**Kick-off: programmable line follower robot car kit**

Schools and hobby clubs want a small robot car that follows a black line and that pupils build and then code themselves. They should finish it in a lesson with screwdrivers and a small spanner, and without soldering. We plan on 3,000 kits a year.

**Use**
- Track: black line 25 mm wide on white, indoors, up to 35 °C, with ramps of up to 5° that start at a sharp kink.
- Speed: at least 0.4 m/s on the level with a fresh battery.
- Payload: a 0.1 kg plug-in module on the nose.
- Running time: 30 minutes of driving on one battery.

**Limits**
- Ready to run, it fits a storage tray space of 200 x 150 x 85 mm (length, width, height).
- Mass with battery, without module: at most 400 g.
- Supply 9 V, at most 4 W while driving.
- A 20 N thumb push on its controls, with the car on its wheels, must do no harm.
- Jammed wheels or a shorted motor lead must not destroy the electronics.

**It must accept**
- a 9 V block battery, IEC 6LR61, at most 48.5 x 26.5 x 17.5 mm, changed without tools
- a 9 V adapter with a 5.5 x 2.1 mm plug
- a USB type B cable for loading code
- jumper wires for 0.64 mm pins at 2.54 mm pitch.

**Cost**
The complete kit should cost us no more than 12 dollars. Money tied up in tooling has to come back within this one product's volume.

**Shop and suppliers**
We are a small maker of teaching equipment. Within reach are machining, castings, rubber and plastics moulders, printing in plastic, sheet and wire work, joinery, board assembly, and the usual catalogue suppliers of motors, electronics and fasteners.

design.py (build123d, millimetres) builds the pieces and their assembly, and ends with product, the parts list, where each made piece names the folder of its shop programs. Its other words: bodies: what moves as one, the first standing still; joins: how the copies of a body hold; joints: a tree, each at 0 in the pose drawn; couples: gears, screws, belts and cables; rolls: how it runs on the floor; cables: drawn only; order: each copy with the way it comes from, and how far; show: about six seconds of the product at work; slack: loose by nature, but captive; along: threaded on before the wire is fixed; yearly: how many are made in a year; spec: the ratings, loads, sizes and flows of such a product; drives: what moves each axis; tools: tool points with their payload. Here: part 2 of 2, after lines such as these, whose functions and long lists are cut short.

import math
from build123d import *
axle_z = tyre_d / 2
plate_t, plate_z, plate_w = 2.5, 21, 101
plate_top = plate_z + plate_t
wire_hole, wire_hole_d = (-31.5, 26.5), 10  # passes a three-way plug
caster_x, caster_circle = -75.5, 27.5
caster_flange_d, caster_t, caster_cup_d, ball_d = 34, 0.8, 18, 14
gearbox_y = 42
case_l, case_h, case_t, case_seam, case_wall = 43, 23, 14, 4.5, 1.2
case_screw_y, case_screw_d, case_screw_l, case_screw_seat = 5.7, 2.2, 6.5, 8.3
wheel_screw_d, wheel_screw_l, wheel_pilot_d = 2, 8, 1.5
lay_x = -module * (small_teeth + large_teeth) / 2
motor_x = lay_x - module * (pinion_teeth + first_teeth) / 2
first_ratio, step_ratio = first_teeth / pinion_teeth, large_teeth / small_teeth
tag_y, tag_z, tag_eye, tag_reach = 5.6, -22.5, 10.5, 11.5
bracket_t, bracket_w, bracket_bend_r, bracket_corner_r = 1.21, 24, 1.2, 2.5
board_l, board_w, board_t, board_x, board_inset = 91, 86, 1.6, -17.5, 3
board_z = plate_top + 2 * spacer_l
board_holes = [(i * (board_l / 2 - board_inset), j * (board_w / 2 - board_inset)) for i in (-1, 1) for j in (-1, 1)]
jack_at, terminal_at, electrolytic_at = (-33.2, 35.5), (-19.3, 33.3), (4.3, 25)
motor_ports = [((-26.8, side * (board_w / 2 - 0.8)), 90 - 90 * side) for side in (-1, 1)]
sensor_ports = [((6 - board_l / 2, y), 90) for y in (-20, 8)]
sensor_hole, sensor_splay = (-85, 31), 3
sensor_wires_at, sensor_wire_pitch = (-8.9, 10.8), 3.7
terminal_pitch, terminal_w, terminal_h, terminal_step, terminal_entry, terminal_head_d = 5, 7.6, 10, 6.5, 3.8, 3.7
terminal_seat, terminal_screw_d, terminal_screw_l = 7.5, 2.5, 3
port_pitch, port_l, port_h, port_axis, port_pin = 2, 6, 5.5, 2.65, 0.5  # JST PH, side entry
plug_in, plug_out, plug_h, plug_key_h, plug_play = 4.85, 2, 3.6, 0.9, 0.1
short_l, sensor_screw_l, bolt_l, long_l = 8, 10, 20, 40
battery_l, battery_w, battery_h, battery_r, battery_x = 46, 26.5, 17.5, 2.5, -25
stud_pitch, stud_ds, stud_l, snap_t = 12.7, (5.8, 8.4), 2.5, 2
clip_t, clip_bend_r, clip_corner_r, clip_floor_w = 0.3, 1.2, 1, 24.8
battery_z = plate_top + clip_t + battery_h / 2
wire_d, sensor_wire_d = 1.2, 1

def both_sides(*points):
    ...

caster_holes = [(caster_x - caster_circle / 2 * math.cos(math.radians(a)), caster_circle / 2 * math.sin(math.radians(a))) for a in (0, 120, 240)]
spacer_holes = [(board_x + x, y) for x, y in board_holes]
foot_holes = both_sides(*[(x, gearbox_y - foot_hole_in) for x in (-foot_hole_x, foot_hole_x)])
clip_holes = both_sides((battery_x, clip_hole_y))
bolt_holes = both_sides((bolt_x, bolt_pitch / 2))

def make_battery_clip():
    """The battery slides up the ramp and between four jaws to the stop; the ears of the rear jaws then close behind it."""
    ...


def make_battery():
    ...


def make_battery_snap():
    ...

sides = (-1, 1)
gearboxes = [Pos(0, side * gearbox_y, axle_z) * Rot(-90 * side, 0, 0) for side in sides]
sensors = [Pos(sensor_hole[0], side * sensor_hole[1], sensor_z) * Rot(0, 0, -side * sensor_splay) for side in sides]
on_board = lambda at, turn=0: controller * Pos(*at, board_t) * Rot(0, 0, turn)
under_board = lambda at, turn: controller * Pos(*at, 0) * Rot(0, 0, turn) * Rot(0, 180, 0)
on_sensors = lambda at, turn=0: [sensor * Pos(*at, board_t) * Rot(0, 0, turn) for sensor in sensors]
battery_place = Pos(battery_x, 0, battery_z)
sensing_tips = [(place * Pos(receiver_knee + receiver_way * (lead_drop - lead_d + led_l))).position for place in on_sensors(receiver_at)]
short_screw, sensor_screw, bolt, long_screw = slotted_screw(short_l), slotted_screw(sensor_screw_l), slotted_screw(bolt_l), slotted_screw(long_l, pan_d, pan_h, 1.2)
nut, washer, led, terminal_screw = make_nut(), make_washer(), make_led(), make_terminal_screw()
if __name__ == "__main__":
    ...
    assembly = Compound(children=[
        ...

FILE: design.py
        Pos(battery_x, 0, plate_top) * make_battery_clip(),  # Battery clip-1
        battery_place * make_battery(),  # Battery-1
        battery_place * make_battery_snap(),  # Battery snap-1
        *[Pos(x, y, plate_top) * Rot(0, 0, a) * short_screw for (x, y), a in zip(caster_holes, (-35, 15, 80))],  # Short screw
        *[Pos(x, y, plate_top) * short_screw for x, y in foot_holes],  # Short screw
        *[Pos(x, y, plate_top + clip_t) * short_screw for x, y in clip_holes],  # Short screw
        *[place * sensor_screw for place in on_sensors((0, 0), 45)],  # Sensor screw
        *[on_board(at, -45) * long_screw for at in board_holes],  # Board screw
        *[Pos(x, y, plate_z - caster_t) * Rot(180, 0, 30) * nut for x, y in caster_holes],  # Nut
        *[Pos(x, y, plate_z - bracket_t) * Rot(180, 0, 0) * nut for x, y in foot_holes],  # Nut
        *[Pos(x, y, plate_z) * Rot(180, 0, 0) * nut for x, y in clip_holes + both_sides(sensor_hole) + spacer_holes],  # Nut
        *[box * Pos(x, y, -bracket_t) * Rot(180, 0, 0) * nut for box in gearboxes for x, y in bolt_holes],  # Nut
        *[Pos(x, y, plate_top) * washer for x, y in both_sides(sensor_hole)],  # Sensor washer
    ])


# ---------------------------------------------------------------- wiring

EAST, WEST, NORTH, SOUTH, RISE, FALL = (1, 0, 0), (-1, 0, 0), (0, 1, 0), (0, -1, 0), (0, 0, 1), (0, 0, -1)


def wire(colour, *way, d=wire_d):
    return {"d": d, "finish": f"{colour} plastic", "through": [["chassis", list(point), list(heading)] for point, heading in way]}


def from_plug(port, across, d):
    """Out of a plug, down through a half turn and back under the board."""
    place, r = under_board(*port), 3.3 * d
    at = lambda out, down: tuple((place * Pos(across, out, port_axis + down)).position)
    out = Plane(place).y_dir
    return [(at(0.5, 0), tuple(out)), (at(plug_out, 0), tuple(out)), (at(plug_out + r, r), FALL), (at(plug_out, 2 * r), tuple(-out))]


def sensor_wire(k, lane, colour):
    """From the plug, down through the plate and along under it to the sensor's underside."""
    x, y, z = (sensors[k] * Pos(sensor_wires_at[0], sensor_wires_at[1] + lane * sensor_wire_pitch, 0)).position
    run_y, run_z = sides[k] * wire_hole[1] + lane * port_pitch, plate_z - 2.3
    return wire(colour, *from_plug(sensor_ports[k], -lane * port_pitch, sensor_wire_d), ((-42, run_y, 31), (1, 0, -1)), ((wire_hole[0] - 2, run_y, run_z + 4), FALL),
                ((wire_hole[0] - 6, run_y, run_z), WEST), ((-62, run_y, run_z), WEST), ((x + 4.2, y, run_z), WEST), ((x, y, run_z + 4.2), RISE), ((x, y, z), RISE), d=sensor_wire_d)


def motor_wire(k, lane, colour, *way):
    """From the plug, with slack to pull it off its pins, to a solder tag; lane 1 is the upper tag."""
    tag = (motor_x - tag_reach - 0.3, sides[k] * (gearbox_y + tag_z), axle_z + lane * tag_y)
    return wire(colour, *from_plug(motor_ports[k], sides[k] * lane * port_pitch / 2, wire_d), *way, (tag, EAST))


def battery_wire(lane, colour):
    """From the snap, in a loop that lets the battery be drawn out, then over the right motor and round the controller's edge into the screw terminal."""
    x, low, high = board_x + terminal_at[0] + lane * terminal_pitch / 2, board_z - 4, board_z + board_t + terminal_entry
    snap_x, loop_x, y = battery_x + battery_l / 2 + stud_l + snap_t, board_x + board_l / 2 - 14, lane * wire_d
    return wire(colour, ((snap_x, y, battery_z), EAST), ((loop_x, y, battery_z), EAST), ((loop_x + 8, y + 4, (battery_z + low) / 2), (0, 0.5, 1)), ((loop_x, y + 10, low), (-1, 0.4, 0)),
                ((x + 14, y + 20, low), (-1, 0.3, 0)), ((x + 3, 34, low), NORTH), ((x + 3, board_w / 2, low), NORTH),
                ((x + 1.5, board_w / 2 + 4.5, (low + high) / 2), (-0.2, 0, 1)), ((x, board_w / 2, high), SOUTH), ((x, terminal_at[1], high), SOUTH))


# Rails
#   battery, 9 V behind 1.7 ohms when fresh, 0.45 A at rated torque and 0.75 A with both motors stalled: snap leads (26 AWG) to terminal J2;
#     a plug in jack J1 (9 V adapter, 1 A) opens the battery's minus, so an adapter can't charge it
#   +9V, behind the 0.75 A resettable fuse F1, the latching switch SW1 (the stop) and the Schottky diode D1; as both motors start it falls to 7.2 V
#     on a fresh battery and to 4.9 V on one that is nearly spent (7.2 V, 3.5 ohms)
#   MOTORS, from +9V behind the resettable fuse F2, which holds 0.5 A and trips at 1 A: the L293D's bridges, 0.6 A each at most.
#     The L293D bears jammed wheels, and has its own thermal cut-out; a shorted output trips F2
#   +5V, from +9V by the 1 A low-dropout regulator U3, 0.1 A in use and 0.5 A for long without a heat sink, over 4.7 V in all these cases:
#     ATmega8, logic of the L293D, LEDs, both sensors
# Loads; their leads plug in under the board's edges
#   left motor: L293D outputs 1 and 2 (from PB0, PB1), socket J17, two leads to its tags, 0.17 A at rated torque, 0.4 A stalled at 6 V
#   right motor: L293D outputs 3 and 4 (from PD7, PB2), socket J18, two leads to its tags, 0.17 A at rated torque, 0.4 A stalled at 6 V
#   left sensor: +5V, ground and the photodiode's level, through the LM358 as a follower, to analogue input PC0, socket J19, three leads, 25 mA
#   right sensor: the same to analogue input PC1, socket J20, three leads, 25 mA
# The top headers are a patch field: these six port pins, and the four of the LEDs, are linked only through 1k, so a jumper wire overrides each link
cables = [
    *[sensor_wire(k, lane, colour) for k in (0, 1) for lane, colour in ((1, "red"), (0, "black"), (-1, "brown"))],
    motor_wire(0, 1, "#55504e", ((-49, -35, 44), (-0.1, 1, 0.1)), ((-45.5, -27, 44), (0.7, 1, -0.1)), ((-40.5, -21.5, 42.5), (1, 0.8, -0.2))),
    motor_wire(0, -1, "#5b2a6e", ((-45.5, -35.5, 40), (-0.1, 1, -0.4)), ((-44, -27.5, 37), (0.3, 1, -0.5)), ((-40.5, -21.5, 33), (1, 0.8, -0.8))),
    motor_wire(1, 1, "#5b2a6e", ((-52, 34, 45), (-1, -0.6, 0.2)), ((-63.5, 26, 48), (-0.7, -1, 0)), ((-68.7, 3, 48), SOUTH), ((-63, -12, 47), (1, -0.5, -0.1)),
               ((-48, -4, 45.5), (0.6, 1, 0)), ((-41, 14, 45), (0.2, 1, -0.1))),
    motor_wire(1, -1, "#55504e", ((-43.5, 29, 38.5), (0.1, -1, -0.5)), ((-40.5, 21.5, 33), (1, -0.8, -0.8))),
    battery_wire(-1, "red"),
    battery_wire(1, "black"),
]


# ---------------------------------------------------------------- product

def made(folder, material, finish, **more):
    return {"folder": folder, "material": material, "finish": finish, **more}


def bought(name, material, finish, grams, **more):
    return {"bought": name, "material": material, "finish": finish, "grams": grams, **more}


def screw(name, finish, grams, d, pitch, length):
    return bought(name, "steel", finish, grams, threads=[{"male": True, "d": d, "pitch": pitch, "from": [0, 0, 0], "to": [0, 0, -length]}])


def copies(name, *numbers):
    return [f"{name}-{n}" for n in numbers]


def put(names, way=RISE, travel=20):
    return {"put": names if isinstance(names, list) else [names], "from": list(way), "travel": travel}


GEARMOTOR = "BO geared DC motor, L form, 48 to 1, 3 to 9 V, 15 ohm winding, 150 rpm and 0.4 A stall at 6 V"
CASTER, REGULATOR, USB = "steel ball caster, 14 mm ball, three-hole flange", "LM2940CT-5.0 low-dropout regulator 5 V 1 A, TO-220", "USB type B socket, right-angle"
PROCESSOR, DRIVER, AMPLIFIER = "ATmega8-16PU DIP-28", "L293D DIP-16", "LM358 DIP-8"
SWITCH, RESET = "latching push switch 8.5 x 8.5, two changeover poles, 6 pins, 30 V 1 A", "tactile switch 6 x 6"
TERMINAL = "screw terminal block, 2 ways, pitch 5, 10 A"
BLACK, YELLOW, WHITE = "#19191b plastic", "#e3d821 plastic", "#f1efe8 plastic"
names = ("left", "right")
axle = (0, -1, 0)


def gearmotor_steps(k):
    n, out, into = k + 1, (0, sides[k], 0), (0, -sides[k], 0)
    pair = lambda name, first=0: copies(name, first + 2 * k + 1, first + 2 * k + 2)
    return [
        # The gearmotor comes built and tested; these two groups are its supplier's work
        {"group": f"{names[k]} motor", "steps": [{"put": [f"Motor can-{n}", f"Motor end cap-{n}", f"Motor rotor-{n}"]}, put(f"Pinion-{n}", out, 12)]},
        {"group": f"{names[k]} gearmotor", "steps": [
            {"put": [f"Gearbox base-{n}"]}, put(f"Gear pin-{2 * n - 1}", out), put(f"@{names[k]} motor", into, 25), put(f"Motor strap-{n}", into, 30),
            put(f"First gear-{n}", out), put(f"Step gear-{n}", out), put(f"Step gear-{n + 2}", out), put([f"Output gear-{n}", f"Gear pin-{2 * n}"], out),
            put(f"Gearbox cover-{n}", out, 25), put(pair("Case screw"), out)]},
        {"group": f"{names[k]} drive", "steps": [
            {"put": [f"@{names[k]} gearmotor"]},
            put(f"Motor capacitor-{n}", out, 2.5) | {"path": [[0, sides[k] * 2.5, 0], [-15, 0, 0]]},
            put(f"Motor bracket-{n}", into, 12), put(pair("Gearbox bolt"), out, 25), put(pair("Nut", 15), into, 8)]},
        {"group": f"{names[k]} wheel", "steps": [{"put": [f"Wheel centre-{n}"]}, put(f"Tyre-{n}", out, 12)]},
        {"group": f"{names[k]} sensor", "steps": [
            {"put": [f"Sensor board-{n}"]}, put([f"Amplifier socket-{n}", f"Infrared emitter-{n}", f"Photodiode-{n}"], travel=30),
            put([f"Amplifier-{n}", f"Amplifier lead frame-{n}"])]},
    ]


def drive_train(k):
    """Each shaft of one gearmotor from the wheel back to the rotor: name, x, copies, and the mesh with the shaft before."""
    n, side = k + 1, names[k]
    return [(f"{side} wheel", 0, [f"Output gear-{n}", f"Gear pin-{2 * n}", f"Wheel centre-{n}", f"Tyre-{n}", f"Wheel screw-{n}"], None),
            (f"{side} third gear", lay_x, [f"Step gear-{n + 2}"], step_ratio),
            (f"{side} second gear", 0, [f"Step gear-{n}"], step_ratio),
            (f"{side} first gear", lay_x, [f"First gear-{n}"], step_ratio),
            (f"{side} rotor", motor_x, [f"Pinion-{n}", f"Motor rotor-{n}"], first_ratio)]


trains = [drive_train(k) for k in (0, 1)]

product = {
    "name": "Line follower robot kit",
    "yearly": 3000,
    "pieces": {
        "Chassis plate": made("chassis_plate", "polycarbonate", "#a80f1c plastic"),
        "Motor bracket": made("motor_bracket", "steel DC01", "zinc steel"),
        "Battery clip": made("battery_clip", "stainless spring steel 301", "stainless steel", flexible=True),
        "Wheel centre": made("wheel_centre", "ABS", "#33224d plastic"),
        "Tyre": made("tyre", "rubber NR", "black rubber"),
        "Controller board": made("controller_board", "FR4", "blue"),
        "Sensor board": made("sensor_board", "FR4", "blue"),
        "Gearbox base": bought(GEARMOTOR, "ABS", YELLOW, 2.9),
        "Gearbox cover": bought(GEARMOTOR, "ABS", YELLOW, 3.1),
        "Case screw": bought(GEARMOTOR, "steel", "blackened steel", 0.3, threads=[{"male": True, "d": case_screw_d, "pitch": -0.8, "from": [0, 0, 0], "to": [0, 0, -case_screw_l]}]),
        "Motor can": bought(GEARMOTOR, "steel", "zinc steel", 9.5),
        "Motor end cap": bought(GEARMOTOR, "PA6", WHITE, 1.3),
        "Motor rotor": bought(GEARMOTOR, "steel", "copper", 7),
        "Motor strap": bought(GEARMOTOR, "PP", "clear", 0.4, flexible=True),
        "Pinion": bought(GEARMOTOR, "acetal (POM)", WHITE, 0.1),
        "First gear": bought(GEARMOTOR, "acetal (POM)", WHITE, 0.6),
        "Step gear": bought(GEARMOTOR, "acetal (POM)", WHITE, 0.6),
        "Output gear": bought(GEARMOTOR, "acetal (POM)", WHITE, 0.9),
        "Gear pin": bought(GEARMOTOR, "steel", "steel", 0.35),
        "Motor capacitor": bought("ceramic disc capacitor 100 nF 50 V", "ceramic", "#c8781e plastic", 0.15),
        "Spacer": bought("self-retaining nylon spacer for M3, 6 x 15", "PA6", "#dedad2 plastic", 0.35),
        "Caster cup": bought(CASTER, "steel", "zinc steel", 15),
        "Caster ball": bought(CASTER, "steel", "chrome", 11.2),
        "Processor socket": bought("IC socket DIP-28", "PBT", BLACK, 1.8),
        "Processor": bought(PROCESSOR, "epoxy", "#2b2b2b plastic", 1.5),
        "Processor lead frame": bought(PROCESSOR, "copper", "tin", 0.7),
        "Driver socket": bought("IC socket DIP-16", "PBT", BLACK, 1),
        "Motor driver": bought(DRIVER, "epoxy", "#2b2b2b plastic", 0.8),
        "Driver lead frame": bought(DRIVER, "copper", "tin", 0.4),
        "Amplifier socket": bought("IC socket DIP-8", "PBT", BLACK, 0.5),
        "Amplifier": bought(AMPLIFIER, "epoxy", "#2b2b2b plastic", 0.35),
        "Amplifier lead frame": bought(AMPLIFIER, "copper", "tin", 0.2),
        "Barrel jack": bought("DC-005 board jack for a 5.5 x 2.1 plug, 2 A", "PBT", BLACK, 1.4),
        "Terminal block": bought(TERMINAL, "PA6", "#2f8a45 plastic", 1.2, threads=[
            {"male": False, "d": terminal_screw_d, "pitch": 0.45, "from": [x, 0, terminal_seat], "to": [x, 0, terminal_entry + 1.5]} for x in (-terminal_pitch / 2, terminal_pitch / 2)]),
        "Terminal screw": screw(TERMINAL, "zinc steel", 0.25, terminal_screw_d, 0.45, terminal_screw_l),
        "Red LED": bought("5 mm LED, red, diffused, 20 mA", "epoxy", "#b3141c plastic", 0.3),
        "Green LED": bought("5 mm LED, green, diffused, 20 mA", "epoxy", "#1c9a32 plastic", 0.3),
        "Power switch": bought(SWITCH, "PA6", "#3d3f40 plastic", 0.7),
        "Switch plunger": bought(SWITCH, "acetal (POM)", WHITE, 0.15),
        "Regulator": bought(REGULATOR, "epoxy", "#2b2b2b plastic", 0.6),
        "Regulator tab": bought(REGULATOR, "copper", "tin", 1.4),
        "USB shell": bought(USB, "brass", "nickel", 2),
        "USB insert": bought(USB, "PBT", WHITE, 1.3),
        "Reset switch": bought(RESET, "PA6", BLACK, 0.17),
        "Reset cover": bought(RESET, "steel", "nickel", 0.06),
        "Reset button": bought(RESET, "PA6", "#d03428 plastic", 0.04),
        "Electrolytic capacitor": bought("electrolytic capacitor 47 uF 25 V, 5 x 11", "aluminium", "#33247e plastic", 0.45),
        "Infrared emitter": bought("5 mm infrared LED 940 nm 20 mA, long leads", "epoxy", "#d9d6cf plastic", 0.3),
        "Photodiode": bought("5 mm photodiode with daylight filter, long leads", "epoxy", BLACK, 0.3),
        "Motor header": bought("keyed side-entry socket, JST PH pattern S2B-PH-SM4, 2 ways, 2 A", "PA6", BLACK, 0.25),
        "Motor plug": bought("keyed crimp plug, JST PH pattern PHR-2, 2 ways, 2 A", "PA6", BLACK, 0.15),
        "Sensor header": bought("keyed side-entry socket, JST PH pattern S3B-PH-SM4, 3 ways, 2 A", "PA6", BLACK, 0.3),
        "Sensor plug": bought("keyed crimp plug, JST PH pattern PHR-3, 3 ways, 2 A", "PA6", BLACK, 0.2),
        "Battery": bought("alkaline battery 9 V 550 mAh, 6LR61", "steel", "#23407a paint", 45),
        "Battery snap": bought("9 V battery snap", "PVC", BLACK, 1.5),
        "Short screw": screw("slotted cheese head screw ISO 1207 M3x8", "#cfc79a metal", 0.7, 3, 0.5, short_l),
        "Sensor screw": screw("slotted cheese head screw ISO 1207 M3x10", "#cfc79a metal", 0.8, 3, 0.5, sensor_screw_l),
        "Gearbox bolt": screw("slotted cheese head screw ISO 1207 M3x20", "zinc steel", 1.2, 3, 0.5, bolt_l),
        "Board screw": screw("slotted pan head screw ISO 1580 M3x40", "zinc steel", 2.1, 3, 0.5, long_l),
        "Wheel screw": screw("cross-recess wide-head tapping screw for plastics 2x8", "zinc steel", 0.35, wheel_screw_d, -0.9, wheel_screw_l),
        "Nut": {"bought": "ISO10511 M3"},
        "Sensor washer": bought("nylon spacer washer 3.2 x 6 x 1.5", "PA6", WHITE, 0.04),
    },
    "bodies": {"chassis": ["Chassis plate-1"], "caster ball": ["Caster ball-1"], **{name: parts for train in trains for name, _, parts, _ in train}},
    "joins": [
        *[[f"{a}-{n}", f"{b}-{n}", how] for n in (1, 2) for a, b, how in (
            ("Pinion", "Motor rotor", "press"), ("Motor strap", "Gearbox base", "snap"), ("Motor capacitor", "Motor end cap", "solder"), ("Tyre", "Wheel centre", "press"),
            ("Motor plug", "Motor header", "press"), ("Sensor plug", "Sensor header", "press"), ("Amplifier lead frame", "Amplifier socket", "press"),
            ("Amplifier socket", "Sensor board", "solder"), ("Infrared emitter", "Sensor board", "solder"), ("Photodiode", "Sensor board", "solder"))],
        *[[part, "Controller board-1", "solder"] for part in (
            "Processor socket-1", "Driver socket-1", "Barrel jack-1", "Power switch-1", "Reset switch-1", "Electrolytic capacitor-1", "Terminal block-1", "Regulator tab-1", "USB shell-1",
            "Green LED-1", *copies("Red LED", 1, 2, 3, 4), *copies("Motor header", 1, 2), *copies("Sensor header", 1, 2))],
        *[join for n in (1, 2) for join in ([f"Gear pin-{2 * n - 1}", f"Gearbox base-{n}", "press"], [f"Gear pin-{2 * n}", f"Output gear-{n}", "press"])],
        *[[f"Spacer-{n + tier}", f"Board screw-{n}", "press"] for n in range(1, 5) for tier in (0, 4)],
        ["Processor lead frame-1", "Processor socket-1", "press"], ["Driver lead frame-1", "Driver socket-1", "press"],
        ["Battery snap-1", "Battery-1", "press"], ["Battery clip-1", "Battery-1", "clamp"],
    ],
    "joints": [
        *[{"name": name, "type": "hinge", "on": "chassis", "moves": name, "at": [x, side * (gearbox_y + case_t / 2), axle_z], "axis": axle}
          for side, train in zip(sides, trains) for name, x, _, _ in train],
        {"name": "caster", "type": "ball", "on": "chassis", "moves": "caster ball", "at": [caster_x, 0, ball_d / 2], "axis": axle, "slack": True},
    ],
    "couples": [{"follows": shaft[0], "drive": before[0], "ratio": -shaft[3], "between": [shaft[2][0], before[2][0]]} for train in trains for before, shaft in zip(train, train[1:])],
    # 2.6 mN m stalled at 6 V, times 47.8 and 0.9 for each of the four meshes
    "drives": [{"joint": f"{side} wheel", "by": [f"Motor can-{n}", f"Motor rotor-{n}"], "rated": 0.03, "peak": 0.08, "speed": 900} for n, side in enumerate(names, 1)],
    "rolls": {"along": WEST, "wheels": [["left wheel", "Tyre-1"], ["right wheel", "Tyre-2"], ["caster.turn", "Caster ball-1"]]},
    "cables": cables,
    "order": [
        *gearmotor_steps(0), *gearmotor_steps(1),
        {"group": "controller", "steps": [
            {"put": ["Controller board-1"]}, put(copies("Motor header", 1, 2) + copies("Sensor header", 1, 2), FALL),
            put(["Processor socket-1", "Driver socket-1", "Barrel jack-1", "Electrolytic capacitor-1"]),
            put(["Green LED-1", *copies("Red LED", 1, 2, 3, 4)]), put(["Terminal block-1", *copies("Terminal screw", 1, 2)]),
            put(["Power switch-1", "Switch plunger-1"]), put(["Reset switch-1", "Reset cover-1", "Reset button-1"]),
            put(["Regulator-1", "Regulator tab-1"]), put(["USB shell-1", "USB insert-1"]),
            put(["Processor-1", "Processor lead frame-1"]), put(["Motor driver-1", "Driver lead frame-1"]),
            put(copies("Board screw", 1, 2, 3, 4), travel=55), put(copies("Spacer", 5, 6, 7, 8), FALL, 45), put(copies("Spacer", 1, 2, 3, 4), FALL, 30)]},
        {"group": "battery", "steps": [{"put": ["Battery-1"]}, put("Battery snap-1", EAST, 10)]},
        {"put": ["Chassis plate-1"]},
        put(["Caster cup-1", "Caster ball-1"], FALL), put("Battery clip-1"),
        put(copies("Short screw", 1, 2, 3, 8, 9), travel=35), put(copies("Nut", 1, 2, 3, 8, 9), FALL, 25),
        put("@left drive", SOUTH, 50), put("@right drive", NORTH, 50),
        put(copies("Short screw", 4, 5, 6, 7), travel=40), put(copies("Nut", 4, 5, 6, 7), FALL),
        put(copies("Sensor washer", 1, 2)), put("@left sensor", travel=30), put("@right sensor", travel=30),
        put(copies("Sensor screw", 1, 2)), put(copies("Nut", 10, 11), FALL),
        put("@controller", travel=45), put(copies("Nut", 12, 13, 14, 15), FALL),
        put(copies("Sensor plug", 1, 2), WEST, 12), put("Motor plug-1", SOUTH, 10), put("Motor plug-2", NORTH, 10),
        put("@left wheel", SOUTH), put("@right wheel", NORTH), put("Wheel screw-1", SOUTH), put("Wheel screw-2", NORTH),
        put("@battery", EAST, 95),
    ],
    "show": [
        {"light": True, "seconds": 0.5},
        {"move": {"roll": 240}, "seconds": 2},
        {"move": {"roll": 200}, "seconds": 0.8},
        {"move": {"roll": 600}, "seconds": 2.7},
    ],
    "tools": [*[{"on": f"Photodiode-{n}", "at": list(tip), "payload_kg": 0} for n, tip in enumerate(sensing_tips, 1)],
              {"on": "Chassis plate-1", "at": [caster_x, 0, plate_top], "payload_kg": 0.1}],  # a plug-in module on the nose
    "spec": {"grams": 320, "size": [180, 135, 73], "volts": 9, "watts": 4},
}
